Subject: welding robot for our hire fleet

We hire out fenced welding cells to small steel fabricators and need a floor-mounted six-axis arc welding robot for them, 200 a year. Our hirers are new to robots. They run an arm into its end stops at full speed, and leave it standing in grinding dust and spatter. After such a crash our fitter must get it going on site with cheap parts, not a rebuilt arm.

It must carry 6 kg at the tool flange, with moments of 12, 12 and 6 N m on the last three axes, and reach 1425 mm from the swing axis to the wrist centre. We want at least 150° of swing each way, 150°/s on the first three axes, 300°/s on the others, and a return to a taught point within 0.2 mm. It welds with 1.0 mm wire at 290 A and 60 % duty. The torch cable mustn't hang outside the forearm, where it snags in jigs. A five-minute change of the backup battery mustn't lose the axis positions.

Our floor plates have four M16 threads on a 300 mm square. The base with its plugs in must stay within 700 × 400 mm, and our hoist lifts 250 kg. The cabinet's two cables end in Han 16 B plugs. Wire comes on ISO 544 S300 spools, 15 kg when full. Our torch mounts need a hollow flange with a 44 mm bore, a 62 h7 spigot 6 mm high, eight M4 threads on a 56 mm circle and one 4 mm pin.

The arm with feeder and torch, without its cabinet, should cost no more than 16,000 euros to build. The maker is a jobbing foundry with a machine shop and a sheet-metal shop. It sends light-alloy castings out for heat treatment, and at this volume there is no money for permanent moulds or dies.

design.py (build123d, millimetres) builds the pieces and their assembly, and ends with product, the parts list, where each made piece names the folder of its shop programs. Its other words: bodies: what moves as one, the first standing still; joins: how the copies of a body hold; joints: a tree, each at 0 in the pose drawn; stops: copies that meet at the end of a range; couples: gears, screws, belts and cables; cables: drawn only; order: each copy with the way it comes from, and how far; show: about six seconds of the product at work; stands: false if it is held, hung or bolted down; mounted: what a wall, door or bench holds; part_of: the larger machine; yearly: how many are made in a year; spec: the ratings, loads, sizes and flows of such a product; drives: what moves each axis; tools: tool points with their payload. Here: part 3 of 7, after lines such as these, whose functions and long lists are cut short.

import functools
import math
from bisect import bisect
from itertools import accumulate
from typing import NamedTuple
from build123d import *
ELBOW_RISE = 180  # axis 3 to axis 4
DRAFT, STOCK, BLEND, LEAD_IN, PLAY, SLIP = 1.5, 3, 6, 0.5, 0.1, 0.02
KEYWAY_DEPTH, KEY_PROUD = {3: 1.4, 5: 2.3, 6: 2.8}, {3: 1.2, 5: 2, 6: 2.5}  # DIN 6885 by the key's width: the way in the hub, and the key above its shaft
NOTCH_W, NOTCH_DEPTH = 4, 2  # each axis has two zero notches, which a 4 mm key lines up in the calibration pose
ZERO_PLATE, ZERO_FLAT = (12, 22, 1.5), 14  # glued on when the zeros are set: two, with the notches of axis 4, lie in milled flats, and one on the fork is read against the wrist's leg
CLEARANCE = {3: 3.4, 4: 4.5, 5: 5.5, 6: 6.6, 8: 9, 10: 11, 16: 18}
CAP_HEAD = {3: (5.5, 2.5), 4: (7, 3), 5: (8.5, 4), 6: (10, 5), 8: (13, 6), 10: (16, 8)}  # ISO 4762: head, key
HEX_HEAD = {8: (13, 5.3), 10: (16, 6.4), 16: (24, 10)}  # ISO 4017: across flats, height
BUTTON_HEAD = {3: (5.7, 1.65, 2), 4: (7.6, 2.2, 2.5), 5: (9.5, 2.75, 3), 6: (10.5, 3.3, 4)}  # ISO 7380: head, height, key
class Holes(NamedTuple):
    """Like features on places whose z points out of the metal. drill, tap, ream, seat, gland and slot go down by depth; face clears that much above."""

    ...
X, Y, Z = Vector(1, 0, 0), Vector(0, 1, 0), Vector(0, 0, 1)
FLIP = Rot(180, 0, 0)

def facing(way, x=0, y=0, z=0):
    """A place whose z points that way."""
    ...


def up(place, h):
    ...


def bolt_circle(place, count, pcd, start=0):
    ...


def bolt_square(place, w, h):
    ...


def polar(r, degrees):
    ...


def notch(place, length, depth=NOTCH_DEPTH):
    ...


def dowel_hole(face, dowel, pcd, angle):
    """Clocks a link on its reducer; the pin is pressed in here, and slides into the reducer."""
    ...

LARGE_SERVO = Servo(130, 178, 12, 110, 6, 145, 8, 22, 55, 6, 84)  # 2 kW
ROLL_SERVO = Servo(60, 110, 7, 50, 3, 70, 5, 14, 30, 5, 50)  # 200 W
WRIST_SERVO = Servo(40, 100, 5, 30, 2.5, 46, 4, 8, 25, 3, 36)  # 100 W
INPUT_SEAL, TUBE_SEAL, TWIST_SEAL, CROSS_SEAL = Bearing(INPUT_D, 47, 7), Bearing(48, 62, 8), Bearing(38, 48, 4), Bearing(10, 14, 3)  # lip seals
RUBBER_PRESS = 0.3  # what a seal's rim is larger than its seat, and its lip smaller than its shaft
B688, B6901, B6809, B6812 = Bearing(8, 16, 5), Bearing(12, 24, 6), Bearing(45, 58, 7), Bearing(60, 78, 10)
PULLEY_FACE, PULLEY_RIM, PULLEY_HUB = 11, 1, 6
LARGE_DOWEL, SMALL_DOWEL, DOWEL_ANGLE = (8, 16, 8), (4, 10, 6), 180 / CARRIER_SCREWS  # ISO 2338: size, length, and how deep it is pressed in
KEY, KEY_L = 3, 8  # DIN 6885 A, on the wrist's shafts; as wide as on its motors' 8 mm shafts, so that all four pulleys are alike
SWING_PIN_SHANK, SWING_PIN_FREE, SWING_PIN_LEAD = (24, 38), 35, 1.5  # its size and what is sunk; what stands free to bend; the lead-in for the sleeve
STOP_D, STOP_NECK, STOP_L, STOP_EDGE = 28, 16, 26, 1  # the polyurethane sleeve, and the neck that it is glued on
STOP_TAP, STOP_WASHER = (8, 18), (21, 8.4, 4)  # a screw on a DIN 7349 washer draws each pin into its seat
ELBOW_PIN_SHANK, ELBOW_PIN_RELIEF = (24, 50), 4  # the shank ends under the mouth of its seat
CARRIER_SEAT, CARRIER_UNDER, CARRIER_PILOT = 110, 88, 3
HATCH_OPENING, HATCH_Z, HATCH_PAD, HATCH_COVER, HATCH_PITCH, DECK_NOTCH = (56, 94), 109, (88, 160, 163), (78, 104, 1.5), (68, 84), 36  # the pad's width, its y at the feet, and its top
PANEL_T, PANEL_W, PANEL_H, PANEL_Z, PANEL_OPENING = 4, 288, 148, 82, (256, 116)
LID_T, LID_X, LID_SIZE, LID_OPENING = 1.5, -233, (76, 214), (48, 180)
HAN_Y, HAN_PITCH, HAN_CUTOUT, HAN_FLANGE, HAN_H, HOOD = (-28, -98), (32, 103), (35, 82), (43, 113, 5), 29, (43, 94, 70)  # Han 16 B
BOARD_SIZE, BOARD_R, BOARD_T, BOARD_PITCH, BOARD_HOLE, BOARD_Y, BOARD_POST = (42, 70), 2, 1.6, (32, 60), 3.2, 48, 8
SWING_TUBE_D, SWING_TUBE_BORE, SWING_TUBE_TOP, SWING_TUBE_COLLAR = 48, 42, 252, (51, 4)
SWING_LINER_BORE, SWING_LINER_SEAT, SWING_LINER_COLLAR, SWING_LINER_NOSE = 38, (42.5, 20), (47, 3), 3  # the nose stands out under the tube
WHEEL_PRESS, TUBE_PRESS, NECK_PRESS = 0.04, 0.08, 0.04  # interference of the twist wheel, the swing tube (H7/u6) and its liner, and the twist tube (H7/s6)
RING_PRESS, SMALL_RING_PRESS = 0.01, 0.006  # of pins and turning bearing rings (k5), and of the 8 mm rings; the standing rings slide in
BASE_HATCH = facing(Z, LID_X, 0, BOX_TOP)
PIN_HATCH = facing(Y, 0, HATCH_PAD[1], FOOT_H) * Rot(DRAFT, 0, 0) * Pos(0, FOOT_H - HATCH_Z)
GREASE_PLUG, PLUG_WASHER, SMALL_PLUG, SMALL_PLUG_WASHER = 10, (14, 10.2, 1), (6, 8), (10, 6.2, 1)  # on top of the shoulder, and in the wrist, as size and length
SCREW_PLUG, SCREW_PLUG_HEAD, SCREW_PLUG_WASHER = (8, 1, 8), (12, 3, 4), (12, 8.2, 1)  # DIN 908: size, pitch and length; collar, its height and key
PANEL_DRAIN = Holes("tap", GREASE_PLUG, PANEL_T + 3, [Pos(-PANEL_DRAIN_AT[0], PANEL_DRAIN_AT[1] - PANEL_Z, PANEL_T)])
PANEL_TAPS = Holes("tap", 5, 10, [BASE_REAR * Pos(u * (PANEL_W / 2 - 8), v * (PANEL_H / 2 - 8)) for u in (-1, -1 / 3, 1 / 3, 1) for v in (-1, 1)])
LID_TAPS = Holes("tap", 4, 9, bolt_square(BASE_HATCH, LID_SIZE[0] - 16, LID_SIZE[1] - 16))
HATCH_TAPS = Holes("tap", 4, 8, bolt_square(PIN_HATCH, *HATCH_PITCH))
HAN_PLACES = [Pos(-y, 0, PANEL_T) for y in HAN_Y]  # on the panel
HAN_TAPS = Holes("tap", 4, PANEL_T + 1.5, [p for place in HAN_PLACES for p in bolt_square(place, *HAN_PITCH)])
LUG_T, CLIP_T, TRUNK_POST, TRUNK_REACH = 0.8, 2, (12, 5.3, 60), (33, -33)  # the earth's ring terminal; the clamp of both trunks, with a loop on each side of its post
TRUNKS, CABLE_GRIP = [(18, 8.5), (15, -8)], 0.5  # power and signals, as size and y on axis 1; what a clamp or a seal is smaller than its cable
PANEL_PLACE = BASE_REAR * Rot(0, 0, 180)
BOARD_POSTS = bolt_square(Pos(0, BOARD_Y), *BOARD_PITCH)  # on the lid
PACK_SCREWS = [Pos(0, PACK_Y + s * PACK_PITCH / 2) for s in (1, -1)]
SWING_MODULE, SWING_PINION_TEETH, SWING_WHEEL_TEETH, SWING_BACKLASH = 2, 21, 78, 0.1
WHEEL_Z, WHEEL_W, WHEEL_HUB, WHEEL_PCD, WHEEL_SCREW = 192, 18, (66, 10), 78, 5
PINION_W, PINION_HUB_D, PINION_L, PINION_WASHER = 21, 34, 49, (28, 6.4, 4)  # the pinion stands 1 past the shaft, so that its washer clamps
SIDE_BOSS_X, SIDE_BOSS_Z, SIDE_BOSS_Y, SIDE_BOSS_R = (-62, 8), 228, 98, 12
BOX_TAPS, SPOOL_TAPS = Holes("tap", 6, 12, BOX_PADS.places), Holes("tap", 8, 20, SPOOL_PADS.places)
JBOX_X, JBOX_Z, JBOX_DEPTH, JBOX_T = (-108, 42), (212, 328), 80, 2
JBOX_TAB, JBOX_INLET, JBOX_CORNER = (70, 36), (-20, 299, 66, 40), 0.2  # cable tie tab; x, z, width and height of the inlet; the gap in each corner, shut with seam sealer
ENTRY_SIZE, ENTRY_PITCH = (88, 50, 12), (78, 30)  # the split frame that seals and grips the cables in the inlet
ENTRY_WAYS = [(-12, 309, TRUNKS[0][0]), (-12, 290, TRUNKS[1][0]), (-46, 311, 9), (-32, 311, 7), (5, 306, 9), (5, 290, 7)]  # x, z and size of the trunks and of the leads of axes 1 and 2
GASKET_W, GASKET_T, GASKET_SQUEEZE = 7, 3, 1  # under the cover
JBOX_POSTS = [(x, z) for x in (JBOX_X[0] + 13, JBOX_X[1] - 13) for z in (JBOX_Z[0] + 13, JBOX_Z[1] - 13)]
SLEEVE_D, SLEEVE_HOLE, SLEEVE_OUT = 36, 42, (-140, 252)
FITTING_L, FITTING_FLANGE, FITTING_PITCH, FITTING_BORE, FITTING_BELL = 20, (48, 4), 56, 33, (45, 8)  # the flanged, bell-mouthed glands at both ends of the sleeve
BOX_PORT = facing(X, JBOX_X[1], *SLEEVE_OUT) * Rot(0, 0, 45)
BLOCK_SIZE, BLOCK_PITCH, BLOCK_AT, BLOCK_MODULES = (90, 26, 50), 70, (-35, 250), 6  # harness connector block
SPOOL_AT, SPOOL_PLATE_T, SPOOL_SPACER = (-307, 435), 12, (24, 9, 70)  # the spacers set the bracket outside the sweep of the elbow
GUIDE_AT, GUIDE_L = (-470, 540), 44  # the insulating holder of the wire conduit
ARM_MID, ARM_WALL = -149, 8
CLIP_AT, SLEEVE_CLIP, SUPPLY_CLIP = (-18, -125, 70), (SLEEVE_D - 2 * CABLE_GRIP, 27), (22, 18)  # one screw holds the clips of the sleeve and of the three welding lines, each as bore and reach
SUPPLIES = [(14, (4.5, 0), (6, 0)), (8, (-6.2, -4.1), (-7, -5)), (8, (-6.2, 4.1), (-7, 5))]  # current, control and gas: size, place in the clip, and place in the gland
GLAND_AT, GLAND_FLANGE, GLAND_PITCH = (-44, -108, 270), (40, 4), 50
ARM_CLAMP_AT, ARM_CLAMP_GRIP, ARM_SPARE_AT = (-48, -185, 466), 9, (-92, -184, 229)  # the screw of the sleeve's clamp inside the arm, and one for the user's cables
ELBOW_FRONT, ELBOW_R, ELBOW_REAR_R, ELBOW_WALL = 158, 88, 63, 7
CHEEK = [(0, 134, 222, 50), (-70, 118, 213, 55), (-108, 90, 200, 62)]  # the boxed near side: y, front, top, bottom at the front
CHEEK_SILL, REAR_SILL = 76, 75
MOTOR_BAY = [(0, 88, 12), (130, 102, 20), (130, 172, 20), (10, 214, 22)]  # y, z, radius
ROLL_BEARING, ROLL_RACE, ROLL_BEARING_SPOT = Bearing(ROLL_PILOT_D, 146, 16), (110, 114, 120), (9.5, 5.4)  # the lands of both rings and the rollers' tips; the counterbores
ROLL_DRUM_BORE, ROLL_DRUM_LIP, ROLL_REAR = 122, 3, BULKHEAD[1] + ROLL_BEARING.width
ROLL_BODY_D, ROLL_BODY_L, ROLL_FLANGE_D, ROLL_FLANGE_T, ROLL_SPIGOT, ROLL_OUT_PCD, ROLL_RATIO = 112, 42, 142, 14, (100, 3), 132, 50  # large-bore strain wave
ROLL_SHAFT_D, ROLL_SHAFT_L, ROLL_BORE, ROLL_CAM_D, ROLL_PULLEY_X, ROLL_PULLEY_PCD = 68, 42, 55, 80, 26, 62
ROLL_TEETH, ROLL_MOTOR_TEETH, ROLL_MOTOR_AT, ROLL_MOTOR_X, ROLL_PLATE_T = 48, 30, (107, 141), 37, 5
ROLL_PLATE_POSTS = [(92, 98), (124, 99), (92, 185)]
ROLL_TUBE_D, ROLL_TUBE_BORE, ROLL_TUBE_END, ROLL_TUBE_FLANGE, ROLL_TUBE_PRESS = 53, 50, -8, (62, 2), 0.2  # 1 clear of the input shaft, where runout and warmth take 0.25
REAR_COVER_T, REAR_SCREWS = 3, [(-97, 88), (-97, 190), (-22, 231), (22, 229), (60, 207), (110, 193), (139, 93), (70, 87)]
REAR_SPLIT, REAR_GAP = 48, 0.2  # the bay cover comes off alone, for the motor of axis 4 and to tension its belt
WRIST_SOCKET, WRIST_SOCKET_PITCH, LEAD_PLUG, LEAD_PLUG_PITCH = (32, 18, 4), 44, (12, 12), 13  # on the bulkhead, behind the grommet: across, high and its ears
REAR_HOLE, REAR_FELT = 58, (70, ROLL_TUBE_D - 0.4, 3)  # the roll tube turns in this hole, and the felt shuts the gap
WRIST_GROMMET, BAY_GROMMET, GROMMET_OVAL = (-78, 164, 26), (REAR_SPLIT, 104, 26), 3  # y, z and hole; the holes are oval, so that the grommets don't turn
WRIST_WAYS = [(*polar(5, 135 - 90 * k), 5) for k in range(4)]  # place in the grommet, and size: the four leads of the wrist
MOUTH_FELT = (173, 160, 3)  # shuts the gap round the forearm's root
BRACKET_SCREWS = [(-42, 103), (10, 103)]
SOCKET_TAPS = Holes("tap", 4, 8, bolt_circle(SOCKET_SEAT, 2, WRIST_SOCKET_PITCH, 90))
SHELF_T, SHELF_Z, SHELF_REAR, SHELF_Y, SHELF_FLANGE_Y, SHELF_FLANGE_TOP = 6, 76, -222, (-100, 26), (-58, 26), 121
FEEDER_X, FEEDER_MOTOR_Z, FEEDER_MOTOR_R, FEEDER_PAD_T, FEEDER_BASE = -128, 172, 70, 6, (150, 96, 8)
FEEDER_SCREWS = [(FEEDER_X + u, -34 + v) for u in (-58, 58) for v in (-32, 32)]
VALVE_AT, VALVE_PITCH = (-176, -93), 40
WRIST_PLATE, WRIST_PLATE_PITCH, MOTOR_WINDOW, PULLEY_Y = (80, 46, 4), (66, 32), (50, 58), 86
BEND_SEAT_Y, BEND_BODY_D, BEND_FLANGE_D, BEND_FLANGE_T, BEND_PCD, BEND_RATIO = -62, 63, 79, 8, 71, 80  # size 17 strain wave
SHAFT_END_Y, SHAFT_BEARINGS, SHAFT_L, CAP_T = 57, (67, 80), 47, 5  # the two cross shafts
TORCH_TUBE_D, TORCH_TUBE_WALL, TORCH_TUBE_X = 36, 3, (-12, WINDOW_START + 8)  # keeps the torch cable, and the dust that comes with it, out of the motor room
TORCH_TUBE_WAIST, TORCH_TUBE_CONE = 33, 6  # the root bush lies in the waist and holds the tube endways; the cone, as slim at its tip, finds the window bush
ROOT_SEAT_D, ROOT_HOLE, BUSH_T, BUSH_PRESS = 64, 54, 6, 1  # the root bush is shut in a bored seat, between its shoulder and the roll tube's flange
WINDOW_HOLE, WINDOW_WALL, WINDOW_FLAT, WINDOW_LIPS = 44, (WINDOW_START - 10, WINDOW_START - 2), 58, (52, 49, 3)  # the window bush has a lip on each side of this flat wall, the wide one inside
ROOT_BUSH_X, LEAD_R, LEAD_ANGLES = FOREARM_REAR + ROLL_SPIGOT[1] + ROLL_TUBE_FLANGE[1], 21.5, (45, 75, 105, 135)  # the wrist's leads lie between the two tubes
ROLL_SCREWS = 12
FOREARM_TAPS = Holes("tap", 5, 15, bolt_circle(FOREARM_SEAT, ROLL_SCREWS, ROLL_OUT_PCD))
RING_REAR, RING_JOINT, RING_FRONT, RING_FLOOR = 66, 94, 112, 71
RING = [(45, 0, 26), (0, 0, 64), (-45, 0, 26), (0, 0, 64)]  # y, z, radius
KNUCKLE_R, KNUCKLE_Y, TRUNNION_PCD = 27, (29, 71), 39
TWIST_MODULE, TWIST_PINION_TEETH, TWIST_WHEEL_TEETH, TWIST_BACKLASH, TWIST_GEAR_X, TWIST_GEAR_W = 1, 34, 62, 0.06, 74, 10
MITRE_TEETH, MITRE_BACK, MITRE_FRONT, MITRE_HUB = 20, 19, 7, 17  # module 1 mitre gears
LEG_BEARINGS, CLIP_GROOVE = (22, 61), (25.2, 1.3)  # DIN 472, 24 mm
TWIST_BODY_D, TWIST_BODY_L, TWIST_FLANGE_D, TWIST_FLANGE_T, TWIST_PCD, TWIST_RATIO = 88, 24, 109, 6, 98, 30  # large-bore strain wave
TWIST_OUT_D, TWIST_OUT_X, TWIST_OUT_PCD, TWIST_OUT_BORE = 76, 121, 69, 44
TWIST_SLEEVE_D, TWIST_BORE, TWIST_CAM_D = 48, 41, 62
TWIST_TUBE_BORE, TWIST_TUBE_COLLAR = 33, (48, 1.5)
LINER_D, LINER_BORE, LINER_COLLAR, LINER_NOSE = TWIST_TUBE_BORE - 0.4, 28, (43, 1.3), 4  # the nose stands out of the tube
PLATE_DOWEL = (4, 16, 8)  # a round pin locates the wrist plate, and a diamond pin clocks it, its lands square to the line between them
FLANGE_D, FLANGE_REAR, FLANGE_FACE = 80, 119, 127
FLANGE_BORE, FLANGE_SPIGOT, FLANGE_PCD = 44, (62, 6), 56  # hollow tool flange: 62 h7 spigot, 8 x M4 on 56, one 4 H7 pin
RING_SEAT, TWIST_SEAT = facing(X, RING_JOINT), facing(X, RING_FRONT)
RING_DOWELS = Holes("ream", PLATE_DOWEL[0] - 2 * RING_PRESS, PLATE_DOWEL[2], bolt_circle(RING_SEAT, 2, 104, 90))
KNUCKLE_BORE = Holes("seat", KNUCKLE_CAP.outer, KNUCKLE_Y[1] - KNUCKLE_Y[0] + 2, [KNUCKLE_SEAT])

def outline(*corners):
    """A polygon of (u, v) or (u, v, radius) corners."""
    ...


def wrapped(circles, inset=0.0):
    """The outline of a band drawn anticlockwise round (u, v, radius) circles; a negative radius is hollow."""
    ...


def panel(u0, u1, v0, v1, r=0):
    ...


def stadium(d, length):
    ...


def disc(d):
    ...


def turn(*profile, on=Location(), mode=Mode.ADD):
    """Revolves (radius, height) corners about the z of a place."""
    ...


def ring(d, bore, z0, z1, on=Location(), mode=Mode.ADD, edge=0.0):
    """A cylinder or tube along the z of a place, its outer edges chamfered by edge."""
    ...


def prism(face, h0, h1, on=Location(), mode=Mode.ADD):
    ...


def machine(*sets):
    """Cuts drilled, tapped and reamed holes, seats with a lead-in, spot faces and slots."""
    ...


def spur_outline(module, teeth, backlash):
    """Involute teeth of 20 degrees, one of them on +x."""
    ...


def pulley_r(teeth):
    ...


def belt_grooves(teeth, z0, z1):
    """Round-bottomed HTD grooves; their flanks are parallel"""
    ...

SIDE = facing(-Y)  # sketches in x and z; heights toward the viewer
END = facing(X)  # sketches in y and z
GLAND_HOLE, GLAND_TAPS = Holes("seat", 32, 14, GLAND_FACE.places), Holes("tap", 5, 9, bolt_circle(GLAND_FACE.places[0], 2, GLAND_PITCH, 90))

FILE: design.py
def make_swing_liner():
    """Pressed into the top of the swing tube. The trunks slide in it, and bend round its flared ends."""
    r, bore, (seat, deep), (collar, thick) = SWING_TUBE_BORE / 2 - 3 * PLAY, SWING_LINER_BORE / 2, SWING_LINER_SEAT, SWING_LINER_COLLAR
    fit, top, nose = (seat + TUBE_PRESS) / 2, SWING_TUBE_TOP - CARRIER_UNDER, -SWING_TUBE_COLLAR[1] - SWING_LINER_NOSE
    with BuildPart() as liner:
        turn((bore + 1, nose), (r - 0.3, nose), (r, nose + 1), (r, top - deep), (fit, top - deep + 2), (fit, top), (collar / 2, top), (collar / 2, top + thick),
             (bore + 3, top + thick), (bore + 1, top + thick - 2), (bore, top - thick), (bore, nose + 3))
    return liner.part


SWING_WHEEL_HOLES = Holes("drill", CLEARANCE[WHEEL_SCREW], WHEEL_W + 1, bolt_circle(Pos(0, 0, WHEEL_W), 6, WHEEL_PCD))


HUB_ROOT = 1


def gear_hub(d, z0, z1):
    """Its root is eased, so that it doesn't crack in the quench."""
    turn((0, z0), (d / 2 + HUB_ROOT, z0), (d / 2, z0 + HUB_ROOT), (d / 2, z1), (0, z1))


def make_swing_wheel():
    """On the centre sleeve of the axis 1 reducer."""
    hub_d, hub_h = WHEEL_HUB
    with BuildPart() as wheel:
        prism(spur_outline(SWING_MODULE, SWING_WHEEL_TEETH, SWING_BACKLASH), 0, WHEEL_W)
        gear_hub(hub_d, WHEEL_W, WHEEL_W + hub_h)
        machine(Holes("seat", B6812.bore + SLIP, WHEEL_W + hub_h, [FLIP]), SWING_WHEEL_HOLES)
    return wheel.part


def keyway(shaft, key, z0, z1):
    prism(panel(0, shaft / 2 + KEYWAY_DEPTH[key], -key / 2, key / 2), z0, z1, mode=Mode.SUBTRACT)


def key_seats(shaft, *middles):
    return Holes("slot", KEY, KEY - KEY_PROUD[KEY], [facing(X, shaft / 2, 0, z) * Rot(0, 0, 90) for z in middles], KEY_L - KEY)


def make_swing_pinion():
    """Keyed on the axis 1 motor, its hub against the shaft's shoulder."""
    with BuildPart() as pinion:
        prism(spur_outline(SWING_MODULE, SWING_PINION_TEETH, SWING_BACKLASH), 0, PINION_W)
        gear_hub(PINION_HUB_D, PINION_W, PINION_L)
        machine(Holes("seat", LARGE_SERVO.shaft + SLIP, PINION_L, [Pos(0, 0, PINION_L)]))
        keyway(LARGE_SERVO.shaft, LARGE_SERVO.key, 0, PINION_L)
    return pinion.part


ROLL_PULLEY_FLANGE, ROLL_PULLEY_RIM, ROLL_PULLEY_HUB = (82, 5), 4, (74, ROLL_REAR - ROLL_SHAFT_L - ROLL_PULLEY_X, 4)  # the hub's size, its length and its lip
ROLL_PULLEY_HOLES = Holes("drill", CLEARANCE[3], PULLEY_FACE + ROLL_PULLEY_HUB[1] + 0.5, bolt_circle(Pos(0, 0, PULLEY_FACE), 6, ROLL_PULLEY_PCD))


def make_roll_pulley():
    """Hollow pulley on the input shaft of the axis 4 reducer."""
    (flange, thick), (hub, length, lip), r, pilot = ROLL_PULLEY_FLANGE, ROLL_PULLEY_HUB, pulley_r(ROLL_TEETH), ROLL_SHAFT_D / 2 + 0.02
    with BuildPart() as pulley:
        turn((ROLL_BORE / 2, PULLEY_FACE), (ROLL_BORE / 2, -length), (pilot, -length), (pilot, LEAD_IN - length - lip), (pilot + LEAD_IN, -length - lip), (hub / 2, -length - lip), (hub / 2, -thick),
             (flange / 2, -thick), (flange / 2, ROLL_PULLEY_RIM - thick), (r, ROLL_PULLEY_RIM - thick), (r, PULLEY_FACE))
        belt_grooves(ROLL_TEETH, 0.5, PULLEY_FACE)
        machine(ROLL_PULLEY_HOLES)
    return pulley.part


ROLL_DRUM_HOLES = Holes("drill", CLEARANCE[FOREARM_TAPS.d], ROLL_BODY_L + 1, bolt_circle(FLIP, ROLL_SCREWS, ROLL_OUT_PCD))


def make_roll_drum():
    """Clamped between the outer ring of the roll bearing and the reducer's flange, which its lip centres. Of steel, so that it grows as the reducer does."""
    bore, r, lip, end = ROLL_DRUM_BORE / 2, ROLL_FLANGE_D / 2, ROLL_BEARING.outer / 2, ROLL_BODY_L + ROLL_DRUM_LIP
    with BuildPart() as drum:
        turn((bore, 0), (r, 0), (r, ROLL_BODY_L - 5), (lip, ROLL_BODY_L - 3), (lip, end), (r + SLIP + LEAD_IN, end), (r + SLIP, end - LEAD_IN), (r + SLIP, ROLL_BODY_L), (bore, ROLL_BODY_L))
        machine(ROLL_DRUM_HOLES)
    return drum.part


def make_roll_tube():
    """Keeps the wrist's leads off the spinning input shaft of axis 4. It is pressed into the reducer's output, which centres it, and turns with the forearm."""
    (flange, thick), r, bore, seat, step = ROLL_TUBE_FLANGE, ROLL_TUBE_D / 2, ROLL_TUBE_BORE / 2, (ROLL_BORE + ROLL_TUBE_PRESS) / 2, ROLL_REAR + ROLL_BODY_L + 1
    with BuildPart() as tube:
        turn((bore + LEAD_IN, ROLL_TUBE_END), (r - LEAD_IN, ROLL_TUBE_END), (r, ROLL_TUBE_END + 1), (r, step), (seat, step + 2), (seat, ROOT_BUSH_X - thick), (flange / 2, ROOT_BUSH_X - thick), (flange / 2, ROOT_BUSH_X),
             (bore + 1, ROOT_BUSH_X), (bore, ROOT_BUSH_X - 1), (bore, ROLL_TUBE_END + 1))
    return tube.part


def make_torch_tube():
    """Its waist lies in the root bush, and its cone goes through the window bush."""
    r, bore, waist, (rear, front) = TORCH_TUBE_D / 2, TORCH_TUBE_D / 2 - TORCH_TUBE_WALL, TORCH_TUBE_WAIST / 2, TORCH_TUBE_X
    with BuildPart() as tube:
        turn((bore + 1, rear), (r - 1, rear), (r, rear + 1), (r, front - TORCH_TUBE_CONE), (waist, front), (bore + LEAD_IN, front), (bore, front - 1), (bore, rear + 1))
        ring(TORCH_TUBE_D + 1, TORCH_TUBE_WAIST, ROOT_BUSH_X, ROOT_BUSH_X + BUSH_T, mode=Mode.SUBTRACT)
    return tube.part


SWING_PIN_END, ELBOW_PIN_END = (Holes("tap", *STOP_TAP, [Pos(0, 0, -sunk) * FLIP]) for _, sunk in (SWING_PIN_SHANK, ELBOW_PIN_SHANK))


def make_stop_pin():
    """The weakest link of the swing's hard stop; origin on the casting's face."""
    r, sunk, neck, tip = (SWING_PIN_SHANK[0] - SLIP) / 2, SWING_PIN_SHANK[1], STOP_NECK / 2 - SLIP, SWING_PIN_FREE + STOP_L
    with BuildPart() as pin:
        turn((0, -sunk), (r - LEAD_IN, -sunk), (r, LEAD_IN - sunk), (r, SWING_PIN_FREE - LEAD_IN), (r - LEAD_IN, SWING_PIN_FREE), (neck, SWING_PIN_FREE), (neck, tip - SWING_PIN_LEAD), (neck - SWING_PIN_LEAD, tip), (0, tip))
        machine(SWING_PIN_END)
    return pin.part


def make_elbow_stop_pin():
    """The weakest link of the elbow's hard stop; origin on the casting's face."""
    r, sunk, neck = (ELBOW_PIN_SHANK[0] - SLIP) / 2, ELBOW_PIN_SHANK[1], STOP_NECK / 2 - SLIP
    with BuildPart() as pin:
        turn((0, -sunk), (r - LEAD_IN, -sunk), (r, LEAD_IN - sunk), (r, -ELBOW_PIN_RELIEF), (neck + 1, -ELBOW_PIN_RELIEF / 2), (neck, 0), (neck, STOP_L - LEAD_IN), (neck - LEAD_IN, STOP_L), (0, STOP_L))
        machine(ELBOW_PIN_END)
    return pin.part


SHAFT_COLLAR_D, SHAFT_COLLAR_EDGE, SHAFT_KEYS = CROSS_SEAL.bore, 0.3, key_seats(B688.bore, KEY_L / 2 + 1, SHAFT_L - KEY_L / 2 - 1)
SHAFT_END_D, SHAFT_SEAT_D = B688.bore - SLIP / 2, B688.bore + SMALL_RING_PRESS  # hubs slide on, bearings are pressed on
SHAFT_END_TAP, GENERATOR_WASHER, GENERATOR_PROUD = Holes("tap", 3, 7.5, [FLIP]), (12, 3.2, 1), 0.5  # the wave generator stands past the shaft, so that its washer clamps


def make_cross_shaft():
    """From a pulley to the wave generator of axis 5, or to the mitre gear of axis 6."""
    inner, outer = (y - SHAFT_END_Y for y in SHAFT_BEARINGS)
    with BuildPart() as shaft:
        ring(SHAFT_END_D, 0, 0, SHAFT_L, edge=LEAD_IN)
        ring(SHAFT_SEAT_D, 0, inner, outer + B688.width)
        ring(SHAFT_COLLAR_D, 0, inner + B688.width, outer, edge=SHAFT_COLLAR_EDGE)
        machine(SHAFT_KEYS, SHAFT_END_TAP)
    return shaft.part


LEG_COLLAR_D, LEG_SEAT_D, TWIST_PINION_BORE, TWIST_WHEEL_BORE = 15, B6901.bore + RING_PRESS, 10, TWIST_SLEEVE_D - WHEEL_PRESS
LEG_END, LEG_WASHER = TWIST_GEAR_X + TWIST_GEAR_W - 0.5, (14, 4.3, 1.5)  # the pinion stands past the shaft, so that its washer clamps
LEG_KEYS = key_seats(B688.bore, MITRE_BACK - KEY_L / 2 - 1), key_seats(TWIST_PINION_BORE, (TWIST_GEAR_X + LEG_END) / 2)
LEG_END_TAP = Holes("tap", 4, 10, [Pos(0, 0, LEG_END)])


def make_leg_shaft():
    """Runs down the wrist's round leg, from the mitre gear to the pinion."""
    small, r, seat, (rear, front), end = SHAFT_END_D / 2, LEG_SEAT_D / 2, (TWIST_PINION_BORE - SLIP / 2) / 2, LEG_BEARINGS, LEG_END
    with BuildPart() as shaft:
        turn((0, MITRE_FRONT + 2), (small - LEAD_IN, MITRE_FRONT + 2), (small, MITRE_FRONT + 2 + LEAD_IN), (small, MITRE_BACK), (r - LEAD_IN, MITRE_BACK), (r, MITRE_BACK + LEAD_IN), (r, rear + B6901.width), (LEG_COLLAR_D / 2, rear + B6901.width),
             (LEG_COLLAR_D / 2, front), (r, front), (r, TWIST_GEAR_X - LEAD_IN), (r - LEAD_IN, TWIST_GEAR_X), (seat, TWIST_GEAR_X), (seat, end - LEAD_IN), (seat - LEAD_IN, end), (0, end))
        machine(*LEG_KEYS, LEG_END_TAP)
    return shaft.part


def twist_gear(teeth, bore):
    with BuildPart() as gear:
        prism(spur_outline(TWIST_MODULE, teeth, TWIST_BACKLASH), 0, TWIST_GEAR_W)
        machine(Holes("seat", bore, TWIST_GEAR_W, [Pos(0, 0, TWIST_GEAR_W)]))
    return gear.part


def make_twist_pinion():
    """Slides on over its key, so that no force crosses the leg's bearings."""
    with BuildPart() as pinion:
        add(twist_gear(TWIST_PINION_TEETH, TWIST_PINION_BORE))
        keyway(TWIST_PINION_BORE, KEY, 0, TWIST_GEAR_W)
    return pinion.part


def make_twist_wheel():
    """Pressed on the wave generator, which a mandrel backs through the output's wider bore."""
    return twist_gear(TWIST_WHEEL_TEETH, TWIST_WHEEL_BORE)


CARTRIDGE_L, CARTRIDGE_WAIST = SHAFT_BEARINGS[1] + B688.width - SHAFT_BEARINGS[0], 12
CROSS_SEAL_FLOOR = B688.width + CROSS_SEAL.width + 1
CAP_SEAT = -BEND_SEAT_Y + BEND_FLANGE_T - SHAFT_BEARINGS[0]
CAP_HOLES = Holes("drill", CLEARANCE[4], CAP_T + 1, bolt_circle(Pos(0, 0, CAP_SEAT + CAP_T), 6, BEND_PCD))
CAP_PILOT_D, CAP_NOSE_D = 48, 26
CAP_GREASE = Holes("tap", SMALL_PLUG[0], CAP_SEAT + CAP_T + 2, bolt_circle(Pos(0, 0, CAP_SEAT + CAP_T), 2, 38, 90))
TRUNNION_SEAT_Z, TRUNNION_RIM, TRUNNION_GRIP = KNUCKLE_Y[1] - SHAFT_BEARINGS[0], (48, 2), 12.3
TRUNNION_SPOTS = Holes("face", 6, 2, bolt_circle(Pos(0, 0, TRUNNION_SEAT_Z + TRUNNION_GRIP), 4, TRUNNION_PCD, 45))
TRUNNION_HOLES = Holes("drill", CLEARANCE[3], TRUNNION_GRIP + 1, TRUNNION_SPOTS.places)


def bearing_bores():
    """The corners of two 688 seats, one from each end, with the seat of the shaft seal and a shoulder between them."""
    r, waist, seal, w, top = B688.outer / 2, CARTRIDGE_WAIST / 2, CROSS_SEAL.outer / 2, B688.width, CARTRIDGE_L
    return [(r + LEAD_IN, top), (r, top - LEAD_IN), (r, top - w), (waist, top - w), (waist, CROSS_SEAL_FLOOR), (seal, CROSS_SEAL_FLOOR), (seal, w + 0.3), (seal + 0.3, w), (r, w), (r, LEAD_IN), (r + LEAD_IN, 0)]


def make_bend_cap():
    """Closes the axis 5 reducer and carries its input shaft."""
    pilot, r, nose = CAP_PILOT_D / 2 - 0.02, BEND_FLANGE_D / 2, CAP_NOSE_D / 2
    with BuildPart() as cap:
        turn((pilot - LEAD_IN, 0), (pilot, LEAD_IN), (pilot, CAP_SEAT), (r, CAP_SEAT), (r, CAP_SEAT + CAP_T), (nose, CAP_SEAT + CAP_T), (nose, CARTRIDGE_L), *bearing_bores())
        machine(CAP_HOLES, CAP_GREASE)
    return cap.part


def make_trunnion():
    """The wrist's journal in the far hub, hollow for the drive of axis 6."""
    pilot, r, (rim, thick) = KNUCKLE_BORE.d / 2 - 0.02, (B6809.bore + RING_PRESS) / 2, TRUNNION_RIM
    with BuildPart() as trunnion:
        turn((pilot - LEAD_IN, 0), (pilot, LEAD_IN), (pilot, TRUNNION_SEAT_Z), (r - LEAD_IN, TRUNNION_SEAT_Z), (r, TRUNNION_SEAT_Z + LEAD_IN), (r, CARTRIDGE_L - thick), (rim / 2, CARTRIDGE_L - thick), (rim / 2, CARTRIDGE_L), *bearing_bores())
        machine(TRUNNION_SPOTS, TRUNNION_HOLES)
    return trunnion.part


WRIST_PLATE_T = RING_FRONT - RING_JOINT
WRIST_PLATE_BORE = Holes("seat", TWIST_BODY_D, WRIST_PLATE_T + 1, [Pos(0, 0, WRIST_PLATE_T)])
WRIST_PLATE_SPOTS = Holes("face", 8, 6, bolt_circle(Pos(0, 0, WRIST_PLATE_T - 5), 4, 104, 45))
WRIST_PLATE_HOLES = Holes("drill", CLEARANCE[4], WRIST_PLATE_T - 4, WRIST_PLATE_SPOTS.places)
WRIST_PLATE_TAPS = Holes("tap", 4, 12, bolt_circle(Pos(0, 0, WRIST_PLATE_T), 8, TWIST_PCD, 22.5))
WRIST_PLATE_DOWELS = Holes("ream", PLATE_DOWEL[0] + SLIP, WRIST_PLATE_T + 1, [up(RING_SEAT.inverse() * p, WRIST_PLATE_T) for p in RING_DOWELS.places])
WRIST_PLATE_BEVEL = 3
WRIST_PLATE_NOTCH = notch(Rot(0, 0, 90) * Pos(RING[1][2] - 2, 0, WRIST_PLATE_T), 8)


def make_wrist_plate():
    """The front band of the wrist ring: it shuts the gear chamber and holds the axis 6 reducer."""
    with BuildPart() as plate:
        prism(wrapped(RING), 0, WRIST_PLATE_T)
        chamfer(plate.faces().sort_by(Axis.Z)[-1].edges(), WRIST_PLATE_BEVEL)
        machine(WRIST_PLATE_BORE, WRIST_PLATE_SPOTS, WRIST_PLATE_HOLES, WRIST_PLATE_TAPS, WRIST_PLATE_DOWELS, WRIST_PLATE_NOTCH)
    return plate.part


TWIST_TUBE_L, TWIST_TUBE_NECK = TWIST_OUT_X - RING_REAR, TWIST_OUT_X - RING_FRONT + 1


def make_twist_tube():
    """Pressed grease-tight into the reducer's output. The seal runs on its hardened tail."""
    r, bore, neck, (collar, thick), end = TWIST_SEAL.bore / 2, TWIST_TUBE_BORE / 2, (TWIST_OUT_BORE + NECK_PRESS) / 2, TWIST_TUBE_COLLAR, TWIST_TUBE_L
    step = end - TWIST_TUBE_NECK
    with BuildPart() as tube:
        turn((bore + LEAD_IN, 0), (r - LEAD_IN, 0), (r, 1), (r, step), (neck - LEAD_IN, step), (neck, step + 1), (neck, end), (collar / 2, end), (collar / 2, end + thick),
             (bore + LEAD_IN, end + thick), (bore, end + thick - LEAD_IN), (bore, LEAD_IN))
    return tube.part


def make_twist_liner():
    """The torch cable slides in it and bends round its flared nose. A wear part, shut in by the sensor's sleeve."""
    r, bore, (collar, thick), end = LINER_D / 2, LINER_BORE / 2, LINER_COLLAR, TWIST_TUBE_L + TWIST_TUBE_COLLAR[1]
    with BuildPart() as liner:
        turn((bore + 1.3, -LINER_NOSE), (r - LEAD_IN, -LINER_NOSE), (r, LEAD_IN - LINER_NOSE), (r, end), (collar / 2, end), (collar / 2, end + thick),
             (bore + LEAD_IN, end + thick), (bore, end + thick - LEAD_IN), (bore, 0), (bore + LEAD_IN, 1 - LINER_NOSE))
    return liner.part


FLANGE_T, FLANGE_RECESS = FLANGE_FACE - FLANGE_REAR, TWIST_OUT_X - FLANGE_REAR
FLANGE_TOP = FLANGE_T + FLANGE_SPIGOT[1]
FLANGE_TAPS = Holes("tap", 4, FLANGE_TOP + 1, bolt_circle(Pos(0, 0, FLANGE_TOP), 8, FLANGE_PCD))
FLANGE_PIN_ANGLE, TOOL_PIN = 22.5, (4, 10, 7)  # a diamond pin, since the spigot centres the tool; its lands stand square to the radius
FLANGE_PIN = Holes("ream", TOOL_PIN[0] - 2 * RING_PRESS, TOOL_PIN[2], bolt_circle(Pos(0, 0, FLANGE_TOP), 1, FLANGE_PCD, FLANGE_PIN_ANGLE))
FLANGE_SPOTS = Holes("face", 6, 4, bolt_circle(Pos(0, 0, FLANGE_T - 3.2), 8, TWIST_OUT_PCD, 22.5))
FLANGE_HOLES = Holes("drill", CLEARANCE[3], FLANGE_T - 2, FLANGE_SPOTS.places)
FLANGE_DOWEL = dowel_hole(Pos(0, 0, FLANGE_T), SMALL_DOWEL, TWIST_OUT_PCD, 0)._replace(depth=FLANGE_T - FLANGE_RECESS + 0.5)
FLANGE_NOTCH = notch(Rot(0, 0, 90) * Pos(FLANGE_D / 2 + 2, 0, FLANGE_T), 4, 5)


def make_tool_flange():
    r, bore, spigot, recess = FLANGE_D / 2, FLANGE_BORE / 2, FLANGE_SPIGOT[0] / 2 - 0.01, TWIST_OUT_D / 2 + 0.02
    collar, floor = TWIST_TUBE_COLLAR[0] / 2 + PLAY, FLANGE_RECESS + TWIST_TUBE_COLLAR[1] + PLAY
    with BuildPart() as flange:
        turn((bore, floor), (collar, floor), (collar, FLANGE_RECESS), (recess, FLANGE_RECESS), (recess, LEAD_IN), (recess + LEAD_IN, 0), (r, 0), (r, FLANGE_T - LEAD_IN), (r - LEAD_IN, FLANGE_T), (spigot, FLANGE_T), (spigot, FLANGE_TOP - 0.3), (spigot - 0.3, FLANGE_TOP),
             (bore + LEAD_IN, FLANGE_TOP), (bore, FLANGE_TOP - LEAD_IN))
        machine(FLANGE_TAPS, FLANGE_PIN, FLANGE_SPOTS, FLANGE_HOLES, FLANGE_DOWEL, FLANGE_NOTCH)
    return flange.part


# ================================================================ Sheet and plate: each blank as the laser cuts it, then the piece
def blank(shape, *holes, slots=(), windows=()):
    """A flat outline less (u, v, d) holes, (u, v, d, length) slots along u, and other windows."""
    with BuildSketch() as flat:
        add(shape)
        for u, v, d in holes:
            with Locations((u, v)):
                Circle(d / 2, mode=Mode.SUBTRACT)
        for u, v, d, length in slots:
            with Locations((u, v)):
                SlotCenterToCenter(length, d, mode=Mode.SUBTRACT)
        for window in windows:
            add(window, mode=Mode.SUBTRACT)
    return flat.sketch.face()


def seen_from(frame, places, d):
    """Holes of that size where the places fall on a blank that lies on the frame."""
    return [((frame.inverse() * p).position.X, (frame.inverse() * p).position.Y, d) for p in places]

def centred(w, h, r=0):
    return panel(-w / 2, w / 2, -h / 2, h / 2, r)


def plate(face, thickness, *machined):
    with BuildPart() as piece:
        prism(face, 0, thickness)
        machine(*machined)
    return piece.part


def connector_panel_blank():
    return blank(centred(PANEL_W, PANEL_H, 6), *seen_from(PANEL_PLACE, PANEL_TAPS.places, CLEARANCE[5]), windows=[up(p, -PANEL_T) * centred(*HAN_CUTOUT, 3) for p in HAN_PLACES])


def make_connector_panel():
    return plate(connector_panel_blank(), PANEL_T, HAN_TAPS, PANEL_DRAIN)


def battery_lid_blank():
    return blank(centred(*LID_SIZE, 6), *seen_from(BASE_HATCH, LID_TAPS.places, CLEARANCE[4]), *seen_from(Location(), BOARD_POSTS + PACK_SCREWS, CLEARANCE[3]))


def make_battery_lid():
    return plate(battery_lid_blank(), LID_T)


def hatch_cover_blank():
    return blank(centred(*HATCH_COVER[:2], 5), *seen_from(PIN_HATCH, HATCH_TAPS.places, CLEARANCE[4]))


def make_hatch_cover():
    return plate(hatch_cover_blank(), HATCH_COVER[2])


def make_battery_board():
    """Feeds the six encoders from the cells, through one diode and a resistor for each."""
    return plate(blank(centred(*BOARD_SIZE, BOARD_R), *seen_from(Location(), bolt_square(Location(), *BOARD_PITCH), BOARD_HOLE)), BOARD_T)


JBOX_PLACE = up(SIDE, SIDE_BOSS_Y)
JBOX_BLOCK_SCREWS = [(BLOCK_AT[0] + s * BLOCK_PITCH / 2, BLOCK_AT[1]) for s in (1, -1)]
ENTRY_SCREWS = bolt_square(Pos(*JBOX_INLET[:2]), *ENTRY_PITCH)


def junction_floor():
    """The wall of the junction box that lies on the turret, between its four bends."""
    (x0, x1), (z0, z1), (x, z, w, h), bend = JBOX_X, JBOX_Z, JBOX_INLET, 2 * JBOX_T
    return blank(panel(x0 + bend, x1 - bend, z0 + bend, z1 - bend), *seen_from(JBOX_PLACE, BOX_TAPS.places, CLEARANCE[6]), *((*p, CLEARANCE[4]) for p in JBOX_POSTS + JBOX_BLOCK_SCREWS),
                 *seen_from(Location(), ENTRY_SCREWS, CLEARANCE[4]), windows=[Pos(x, z) * centred(w, h, 3)])


def junction_sides():
    """Each side as (the middle of its bend, the way it faces, its flat outline along the bend and away from it)."""
    (x0, x1), (z0, z1), bend = JBOX_X, JBOX_Z, 2 * JBOX_T
    w, h, deep, (tab, wide) = (x1 - x0) / 2 - bend, (z1 - z0) / 2 - bend, JBOX_DEPTH - bend, JBOX_TAB
    top = outline((-w, 0), (w, 0), (w, 3), (w + bend + tab, 3, 4), (w + bend + tab, 3 + wide, 4), (w + bend, 3 + wide, 2), (w + bend, deep), (-w - bend, deep), (-w - bend, 3), (-w, 3))
    lapped = lambda half, lap: outline((-half, 0), (half, 0), (half, 3), (half + lap, 3), (half + lap, deep), (-half - lap, deep), (-half - lap, 3), (-half, 3))
    end, wall = lapped(h, JBOX_T - JBOX_CORNER), facing(X, x1, -SIDE_BOSS_Y - bend, (z0 + z1) / 2) * Rot(0, 0, 90)
    front = blank(end, *seen_from(wall, [BOX_PORT], SLEEVE_HOLE), *seen_from(wall, bolt_circle(BOX_PORT, 2, FITTING_PITCH), CLEARANCE[5]))
    return [(((x0 + x1) / 2, z1 - bend), 90, top), (((x0 + x1) / 2, z0 + bend), -90, lapped(w, bend)), ((x1 - bend, (z0 + z1) / 2), 0, front), ((x0 + bend, (z0 + z1) / 2), 180, end)]


def folded_up(root, way, side, t):
    """A right-angle bend of radius t from the edge of a sheet, and the side that stands on it."""
    edge = Pos(*root) * Rot(0, 0, way)
    ends = sorted(v.X for v in side.vertices() if abs(v.Y) < 1e-6)
    with BuildPart() as fold:
        prism(outline((0, 0), (2 * t, 0, 2 * t), (2 * t, 2 * t), (t, 2 * t), (t, t, t), (0, t)), -ends[-1], -ends[0], edge * SIDE)
        prism(side, 0, t, edge * facing(X, t, 0, 2 * t))
    return fold.part


def make_junction_box():
    with BuildPart() as box:
        prism(junction_floor(), 0, JBOX_T)
        add([folded_up(*side, JBOX_T) for side in junction_sides()])
    return box.part


def junction_cover_blank():
    return blank(panel(*JBOX_X, *JBOX_Z, 3), *((*p, CLEARANCE[4]) for p in JBOX_POSTS))


def make_junction_cover():
    return plate(junction_cover_blank(), JBOX_T)


def box_gasket_blank():
    """Closed-cell foam, stuck to the cover"""
    (x0, x1), (z0, z1), w = JBOX_X, JBOX_Z, GASKET_W
    return blank(panel(x0, x1, z0, z1, 3), windows=[panel(x0 + w, x1 - w, z0 + w, z1 - w, 3)])


def make_box_gasket():
    return plate(box_gasket_blank(), GASKET_T)


SPOOL_Y = SIDE_BOSS_Y + SPOOL_SPACER[2] + SPOOL_PLATE_T
SPOOL_PLACE = up(SIDE, -SPOOL_Y)


def spool_bracket_blank():
    """Carries the spool and the holder of the wire conduit"""
    (x0, x1), z = SIDE_BOSS_X, SIDE_BOSS_Z
    with BuildSketch() as shape:
        add([wrapped([(x0, z, 16), (x1, z, 16), (*SPOOL_AT, 24)]), wrapped([(*SPOOL_AT, 20), (*GUIDE_AT, 14)])])
    return blank(shape.sketch.face(), *seen_from(SPOOL_PLACE, SPOOL_TAPS.places, CLEARANCE[8]), (*SPOOL_AT, CLEARANCE[10]), (*GUIDE_AT, CLEARANCE[8]))


def make_spool_bracket():
    return plate(spool_bracket_blank(), SPOOL_PLATE_T)


REAR_COVER_PLACE = up(END, -REAR_COVER_T)


def back_blank(y0, y1):
    """The back of the elbow between two values of y"""
    near, sill, top = CHEEK[-1][0] + 8, CHEEK_SILL + 8, CHEEK[-1][2] - 7
    shape = wrapped([(near, sill + 2, 8), *MOTOR_BAY[:3], (2, ELBOW_RISE, ELBOW_REAR_R - 0.5), (near, top, 8)])
    holes = [*((*p, CLEARANCE[4]) for p in REAR_SCREWS), *((*p, CLEARANCE[8]) for p in BRACKET_SCREWS)]
    return blank((shape & panel(y0, y1, 0, 300)).face(), (0, ELBOW_RISE, REAR_HOLE), *holes, slots=[(*hole, GROMMET_OVAL) for hole in (WRIST_GROMMET, BAY_GROMMET)])


def rear_cover_blank():
    return back_blank(-200, REAR_SPLIT - REAR_GAP / 2)


def bay_cover_blank():
    return back_blank(REAR_SPLIT + REAR_GAP / 2, 200)


def make_rear_cover():
    return plate(rear_cover_blank(), REAR_COVER_T)


def make_bay_cover():
    return plate(bay_cover_blank(), REAR_COVER_T)


def mouth_felt_blank():
    return blank(disc(MOUTH_FELT[0]), (0, 0, MOUTH_FELT[1]))


def make_mouth_felt():
    return plate(mouth_felt_blank(), MOUTH_FELT[2])


def rear_felt_blank():
    return blank(disc(REAR_FELT[0]), (0, 0, REAR_FELT[1]))


def make_rear_felt():
    return plate(rear_felt_blank(), REAR_FELT[2])


def zero_plate_blank():
    w, h, _ = ZERO_PLATE
    return blank(centred(w, h, 1), windows=[panel(0, w, -NOTCH_W / 2, NOTCH_W / 2)])


def make_zero_plate():
    return plate(zero_plate_blank(), ZERO_PLATE[2])


def root_bush_blank():
    """The wrist's leads are laid in through its slits, which close in the seat, and are gripped there."""
    slits = [Rot(0, 0, angle) * panel(LEAD_R, ROOT_SEAT_D, -LEAD_IN / 2, LEAD_IN / 2) for angle in LEAD_ANGLES]
    return blank(disc(ROOT_SEAT_D + BUSH_PRESS), (0, 0, TORCH_TUBE_WAIST - BUSH_PRESS), *((*polar(LEAD_R, angle), WRIST_WAYS[0][2] - CABLE_GRIP) for angle in LEAD_ANGLES), windows=slits)


def make_root_bush():
    return plate(root_bush_blank(), BUSH_T)


ROLL_PLATE_PLACE = up(END, ROLL_MOTOR_X - ROLL_PLATE_T)
ROLL_PLATE_TAPS = Holes("tap", ROLL_SERVO.screw, ROLL_PLATE_T + 2, bolt_circle(Pos(*ROLL_MOTOR_AT, ROLL_PLATE_T), 4, ROLL_SERVO.pcd, 45))
BELT_TAKE_UP = 2


def roll_plate_blank():
    """Its slots let the belt be tensioned"""
    (y, z), (low, outer, high) = ROLL_MOTOR_AT, ROLL_PLATE_POSTS
    shape = wrapped([(*low, 8), (*outer, 8), (y + 25, z - 25, 6), (y + 25, z + 25, 6), (*high, 8), (y - 25, z + 25, 6), (y - 25, z - 25, 6)])
    return blank(shape, (y, z, ROLL_SERVO.pilot + 0.3), slots=[(*p, CLEARANCE[5], BELT_TAKE_UP) for p in ROLL_PLATE_POSTS])


def make_roll_motor_plate():
    return plate(roll_plate_blank(), ROLL_PLATE_T, ROLL_PLATE_TAPS)


WRIST_MOTOR_TAPS = Holes("tap", WRIST_SERVO.screw, WRIST_PLATE[2] + 2, bolt_circle(FLIP, 4, WRIST_SERVO.pcd, 45))


def motor_plate_blank():
    """Its slots let the belt be tensioned"""
    slots = [(p.position.X, p.position.Y, CLEARANCE[4], BELT_TAKE_UP) for p in bolt_square(Location(), *WRIST_PLATE_PITCH)]
    return blank(centred(*WRIST_PLATE[:2], 5), (0, 0, WRIST_SERVO.pilot + 0.3), slots=slots)


def make_wrist_motor_plate():
    return plate(motor_plate_blank(), WRIST_PLATE[2], WRIST_MOTOR_TAPS)


SHELF_BEND_X, FEEDER_BUSH, FEEDER_WASHER = -REAR_COVER_T - 2 * SHELF_T, (9, 19, 3), (17, 6.4, 3)  # insulating bush: shank, collar, collar's height; DIN 7349


def feeder_shelf():
    (y0, y1), (f0, f1) = SHELF_Y, SHELF_FLANGE_Y
    shape = outline((SHELF_REAR, y0, 10), (SHELF_BEND_X - 56, y0, 20), (SHELF_BEND_X - 8, f0, 10), (SHELF_BEND_X, f0), (SHELF_BEND_X, f1), (SHELF_REAR, y1, 10))
    return blank(shape, *((*p, FEEDER_BUSH[0] + 0.3) for p in FEEDER_SCREWS), *((VALVE_AT[0] + s * VALVE_PITCH / 2, VALVE_AT[1], CLEARANCE[4]) for s in (1, -1)))


def feeder_flange():
    high, foot = SHELF_FLANGE_TOP - SHELF_Z - 2 * SHELF_T, SHELF_Z + 2 * SHELF_T
    (y0, y1) = SHELF_FLANGE_Y
    return blank(outline((y0, 0), (y1, 0), (y1, high, 8), (y0, high, 8)), *((y, z - foot, CLEARANCE[8]) for y, z in BRACKET_SCREWS))


def make_feeder_bracket():
    with BuildPart() as bracket:
        prism(feeder_shelf(), 0, SHELF_T)
        add(folded_up((SHELF_BEND_X, 0), 0, feeder_flange(), SHELF_T))
    return bracket.part


FEEDER_MIDDLE = (FEEDER_X, -34)


def feeder_pad_blank():
    """Keeps the welding current off the arm"""
    return blank(Pos(*FEEDER_MIDDLE) * centred(FEEDER_BASE[0] + 8, FEEDER_BASE[1] + 8, 6), *((*p, FEEDER_BUSH[0] + 0.3) for p in FEEDER_SCREWS))


def make_feeder_pad():
    return plate(feeder_pad_blank(), FEEDER_PAD_T)


# ================================================================ Bought parts; reducers and welding gear have the sizes of their class, not those of one maker
def hexagon(across, z0, z1, mode=Mode.ADD):
    prism(outline(*(polar(across / math.sqrt(3), 60 * k) for k in range(6))), z0, z1, mode=mode)


@functools.cache
def make_screw(standard, d, length):
    tip = min(0.12 * d, 0.6)
    shank = [(0, -length), (d / 2 - tip, -length), (d / 2, tip - length), (d / 2, 0)]
    with BuildPart() as screw:
        if standard == "ISO4762":
            head, key = CAP_HEAD[d]
            turn(*shank, (head / 2, 0), (head / 2, 0.9 * d), (head / 2 - 0.09 * d, d), (0, d))
            hexagon(key, 0.45 * d, d, Mode.SUBTRACT)
        elif standard == "ISO7380":
            head, high, key = BUTTON_HEAD[d]
            turn(*shank, (head / 2, 0), (head / 2, 0.15 * high), (0.38 * head, high, 0.5 * high), (0, high))
            hexagon(key, 0.4 * high, high, Mode.SUBTRACT)
        elif standard == "DIN908":
            head, high, key = SCREW_PLUG_HEAD
            turn(*shank, (head / 2, 0), (head / 2, high - 0.3), (head / 2 - 0.3, high), (0, high))
            hexagon(key, high - 4, high, Mode.SUBTRACT)
        elif standard == "ISO4026":
            turn(*shank, (0, 0))
            hexagon(d / 2, -0.39 * length, 0, Mode.SUBTRACT)
        else:
            turn(*shank, (0, 0))
            hexagon(HEX_HEAD[d][0], 0, HEX_HEAD[d][1])
    return screw.part


@functools.cache
def make_ring(d, bore, high, edge=0.0):
    """Washers, sleeves and pins."""
    with BuildPart() as part:
        ring(d, bore, 0, high, edge=edge)
    return part.part


def ball_track(bearing, play=0.0, mode=Mode.ADD):
    (bore, outer, width), span = bearing, bearing.outer - bearing.bore
    ring(bore + 0.32 * span + play, 0, 0, width, mode=mode)
    ring(bore + 0.7 * span + play, 0, (width - play) / 2 - 1, (width + play) / 2 + 1, mode=mode)


@functools.cache
def inner_ring(bearing):
    with BuildPart() as race:
        ball_track(bearing)
        ring(bearing.bore, 0, 0, bearing.width, mode=Mode.SUBTRACT)
    return race.part


@functools.cache
def outer_ring(bearing):
    with BuildPart() as race:
        ring(bearing.outer, 0, 0, bearing.width, edge=0.3)
        ball_track(bearing, PLAY, Mode.SUBTRACT)
    return race.part


@functools.cache
def make_lip_seal(seal):
    """Its open side, on z = 0, faces the grease."""
    bore, r, w, t = (seal.bore - RUBBER_PRESS) / 2, (seal.outer + RUBBER_PRESS) / 2, seal.width, min((seal.outer - seal.bore) / 5, 2)
    with BuildPart() as part:
        turn((r, 0.3 * t), (r - 0.2 * t, 0), (r - t, 0), (r - t, w - t), (bore + 1.25 * t, w - t), (bore + 1.25 * t, t / 2), (bore + t / 2, t / 2), (bore, t), (bore + 0.6 * t, w), (r, w))
    return part.part


def make_bore_cap(size):
    r, w = (size.outer + RUBBER_PRESS) / 2, size.width
    with BuildPart() as cap:
        turn((r, 0.6), (r - 0.6, 0), (r - 2, 0), (r - 2, w - 2), (0, w - 2), (0, w), (r, w))
    return cap.part


def make_grommet(hole, ways):
    """Slit to each of its ways, so that plugged leads are laid in; the slits are left off"""
    wall = REAR_COVER_T
    with BuildPart() as part:
        prism(stadium(hole + 6, GROMMET_OVAL), -3, 0)
        prism(stadium(hole, GROMMET_OVAL), 0, wall)
        prism(stadium(hole + 3, GROMMET_OVAL), wall, wall + 3)
        fillet(part.faces().sort_by(Axis.Z)[0].edges(), 1.4)
        chamfer(part.faces().sort_by(Axis.Z)[-1].edges(), 2)
        for u, v, d in ways:
            ring(d - CABLE_GRIP, 0, -3, wall + 3, Pos(u, v), Mode.SUBTRACT)
    return part.part


def make_window_bush():
    """Grommet with two lips; the tube, once in, locks them over the wall."""
    (inner, outer, lip), r, bore, (rear, front) = WINDOW_LIPS, (WINDOW_HOLE + BUSH_PRESS) / 2, (TORCH_TUBE_D - BUSH_PRESS) / 2, WINDOW_WALL
    with BuildPart() as bush:
        turn((bore + 2, rear - lip), (inner / 2, rear - lip, 1), (inner / 2, rear), (r, rear), (r, front), (outer / 2, front), (outer / 2, front + 1), (r - 1, front + lip), (bore, front + lip), (bore, rear))
    return bush.part


LEAD_PLUGS = [Pos(*polar(LEAD_PLUG_PITCH / math.sqrt(2), 90 * k - 135), WRIST_SOCKET[1]) for k in range(len(WRIST_WAYS))]


def make_wrist_socket():
    """Four keyed and latched sockets in one block; its leads come in from below."""
    across, high, ear = WRIST_SOCKET
    with BuildPart() as block:
        prism(centred(across, across, 2), 0, high)
        prism(centred(10, WRIST_SOCKET_PITCH + 10, 4), 0, ear)
        machine(Holes("drill", CLEARANCE[SOCKET_TAPS.d], ear, bolt_circle(Pos(0, 0, ear), 2, WRIST_SOCKET_PITCH, 90)))
    return block.part


def make_lead_plug():
    across, high = LEAD_PLUG
    with BuildPart() as plug:
        prism(centred(across, across, 2), 0, high)
        chamfer(plug.faces().sort_by(Axis.Z)[-1].edges(), 1.5)
    return plug.part


ENTRY_TAPS = Holes("tap", 4, 8, ENTRY_SCREWS)


def make_entry_frame():
    """Frame and slit rubber inserts are drawn as one"""
    w, h, t = ENTRY_SIZE
    with BuildPart() as frame:
        prism(blank(Pos(*JBOX_INLET[:2]) * centred(w, h, 4), *((x, z, d - CABLE_GRIP) for x, z, d in ENTRY_WAYS)), -t, 0)
        machine(ENTRY_TAPS)
    return frame.part


def make_sleeve_fitting():
    """Its two ribs grip the sleeve and the leads in it, and its bell mouth eases their bend."""
    (flange, t), r, bore, sleeve, ear, (bell, deep) = FITTING_FLANGE, SLEEVE_HOLE / 2 - PLAY, FITTING_BORE / 2, SLEEVE_D / 2 + 2 * PLAY, FITTING_PITCH / 2, FITTING_BELL
    with BuildPart() as fitting:
        prism(blank(wrapped([(ear, 0, 7), (0, 0, flange / 2), (-ear, 0, 7), (0, 0, flange / 2)]), (0, 0, FITTING_BORE), (ear, 0, CLEARANCE[5]), (-ear, 0, CLEARANCE[5])), 0, t)
        turn((bore, -JBOX_T), (r, -JBOX_T), (r, FITTING_L - deep), (bell / 2, FITTING_L), (bell / 2 - 1.5, FITTING_L), (sleeve, FITTING_L - deep / 2, deep), (sleeve, t), (bore, t))
        for z in (t + 2, t + 6):
            ring(2 * sleeve + 1, SLEEVE_CLIP[0], z, z + 1.5)
    return fitting.part


def make_supply_gland():
    """Frame and slit rubber insert are drawn as one"""
    (flange, t), ear = GLAND_FLANGE, GLAND_PITCH / 2
    with BuildPart() as gland:
        prism(blank(wrapped([(0, ear, 6), (0, 0, flange / 2), (0, -ear, 6), (0, 0, flange / 2)]), (0, ear, CLEARANCE[5]), (0, -ear, CLEARANCE[5])), 0, t)
        ring(GLAND_HOLE.d - 2 * PLAY, 0, 2 - GLAND_HOLE.depth, 1, edge=LEAD_IN)
        for d, _, way in SUPPLIES:
            ring(d - CABLE_GRIP, 0, -GLAND_HOLE.depth, t, Pos(*way), Mode.SUBTRACT)
    return gland.part


ARM_CLAMP_FOOT = ARM_MID - ARM_CLAMP_AT[1] - ARM_CLAMP_GRIP
ARM_CLAMP_TAP = Holes("tap", 5, 7.5, [FLIP])


def make_sleeve_clamp():
    """Rubber-lined pipe clamp on a tapped foot; origin under the foot."""
    bore = SLEEVE_CLIP[0]
    with BuildPart() as clamp:
        ring(12, 0, 0, ARM_CLAMP_FOOT - bore / 2 - 1)
        ring(bore + 3 * CLIP_T, bore, -7.5, 7.5, facing(Y, z=ARM_CLAMP_FOOT))
        machine(ARM_CLAMP_TAP)
    return clamp.part


def make_cable_clip(*loops):
    """Rubber-lined P-clip, DIN 3016, with each loop as bore and reach; origin under its screw."""
    with BuildPart() as clip:
        prism(panel(-max(reach for _, reach in loops), max(7, *(-reach for _, reach in loops)), -7.5, 7.5), 0, CLIP_T)
        for grow, mode in ((2 * CLIP_T, Mode.ADD), (0, Mode.SUBTRACT)):
            for bore, reach in loops:
                ring(bore + grow, 0, -7.5, 7.5, facing(Y, -reach, 0, bore / 2 + CLIP_T), mode)
        machine(Holes("drill", CLEARANCE[5], CLIP_T, [Pos(0, 0, CLIP_T)]))
    return clip.part
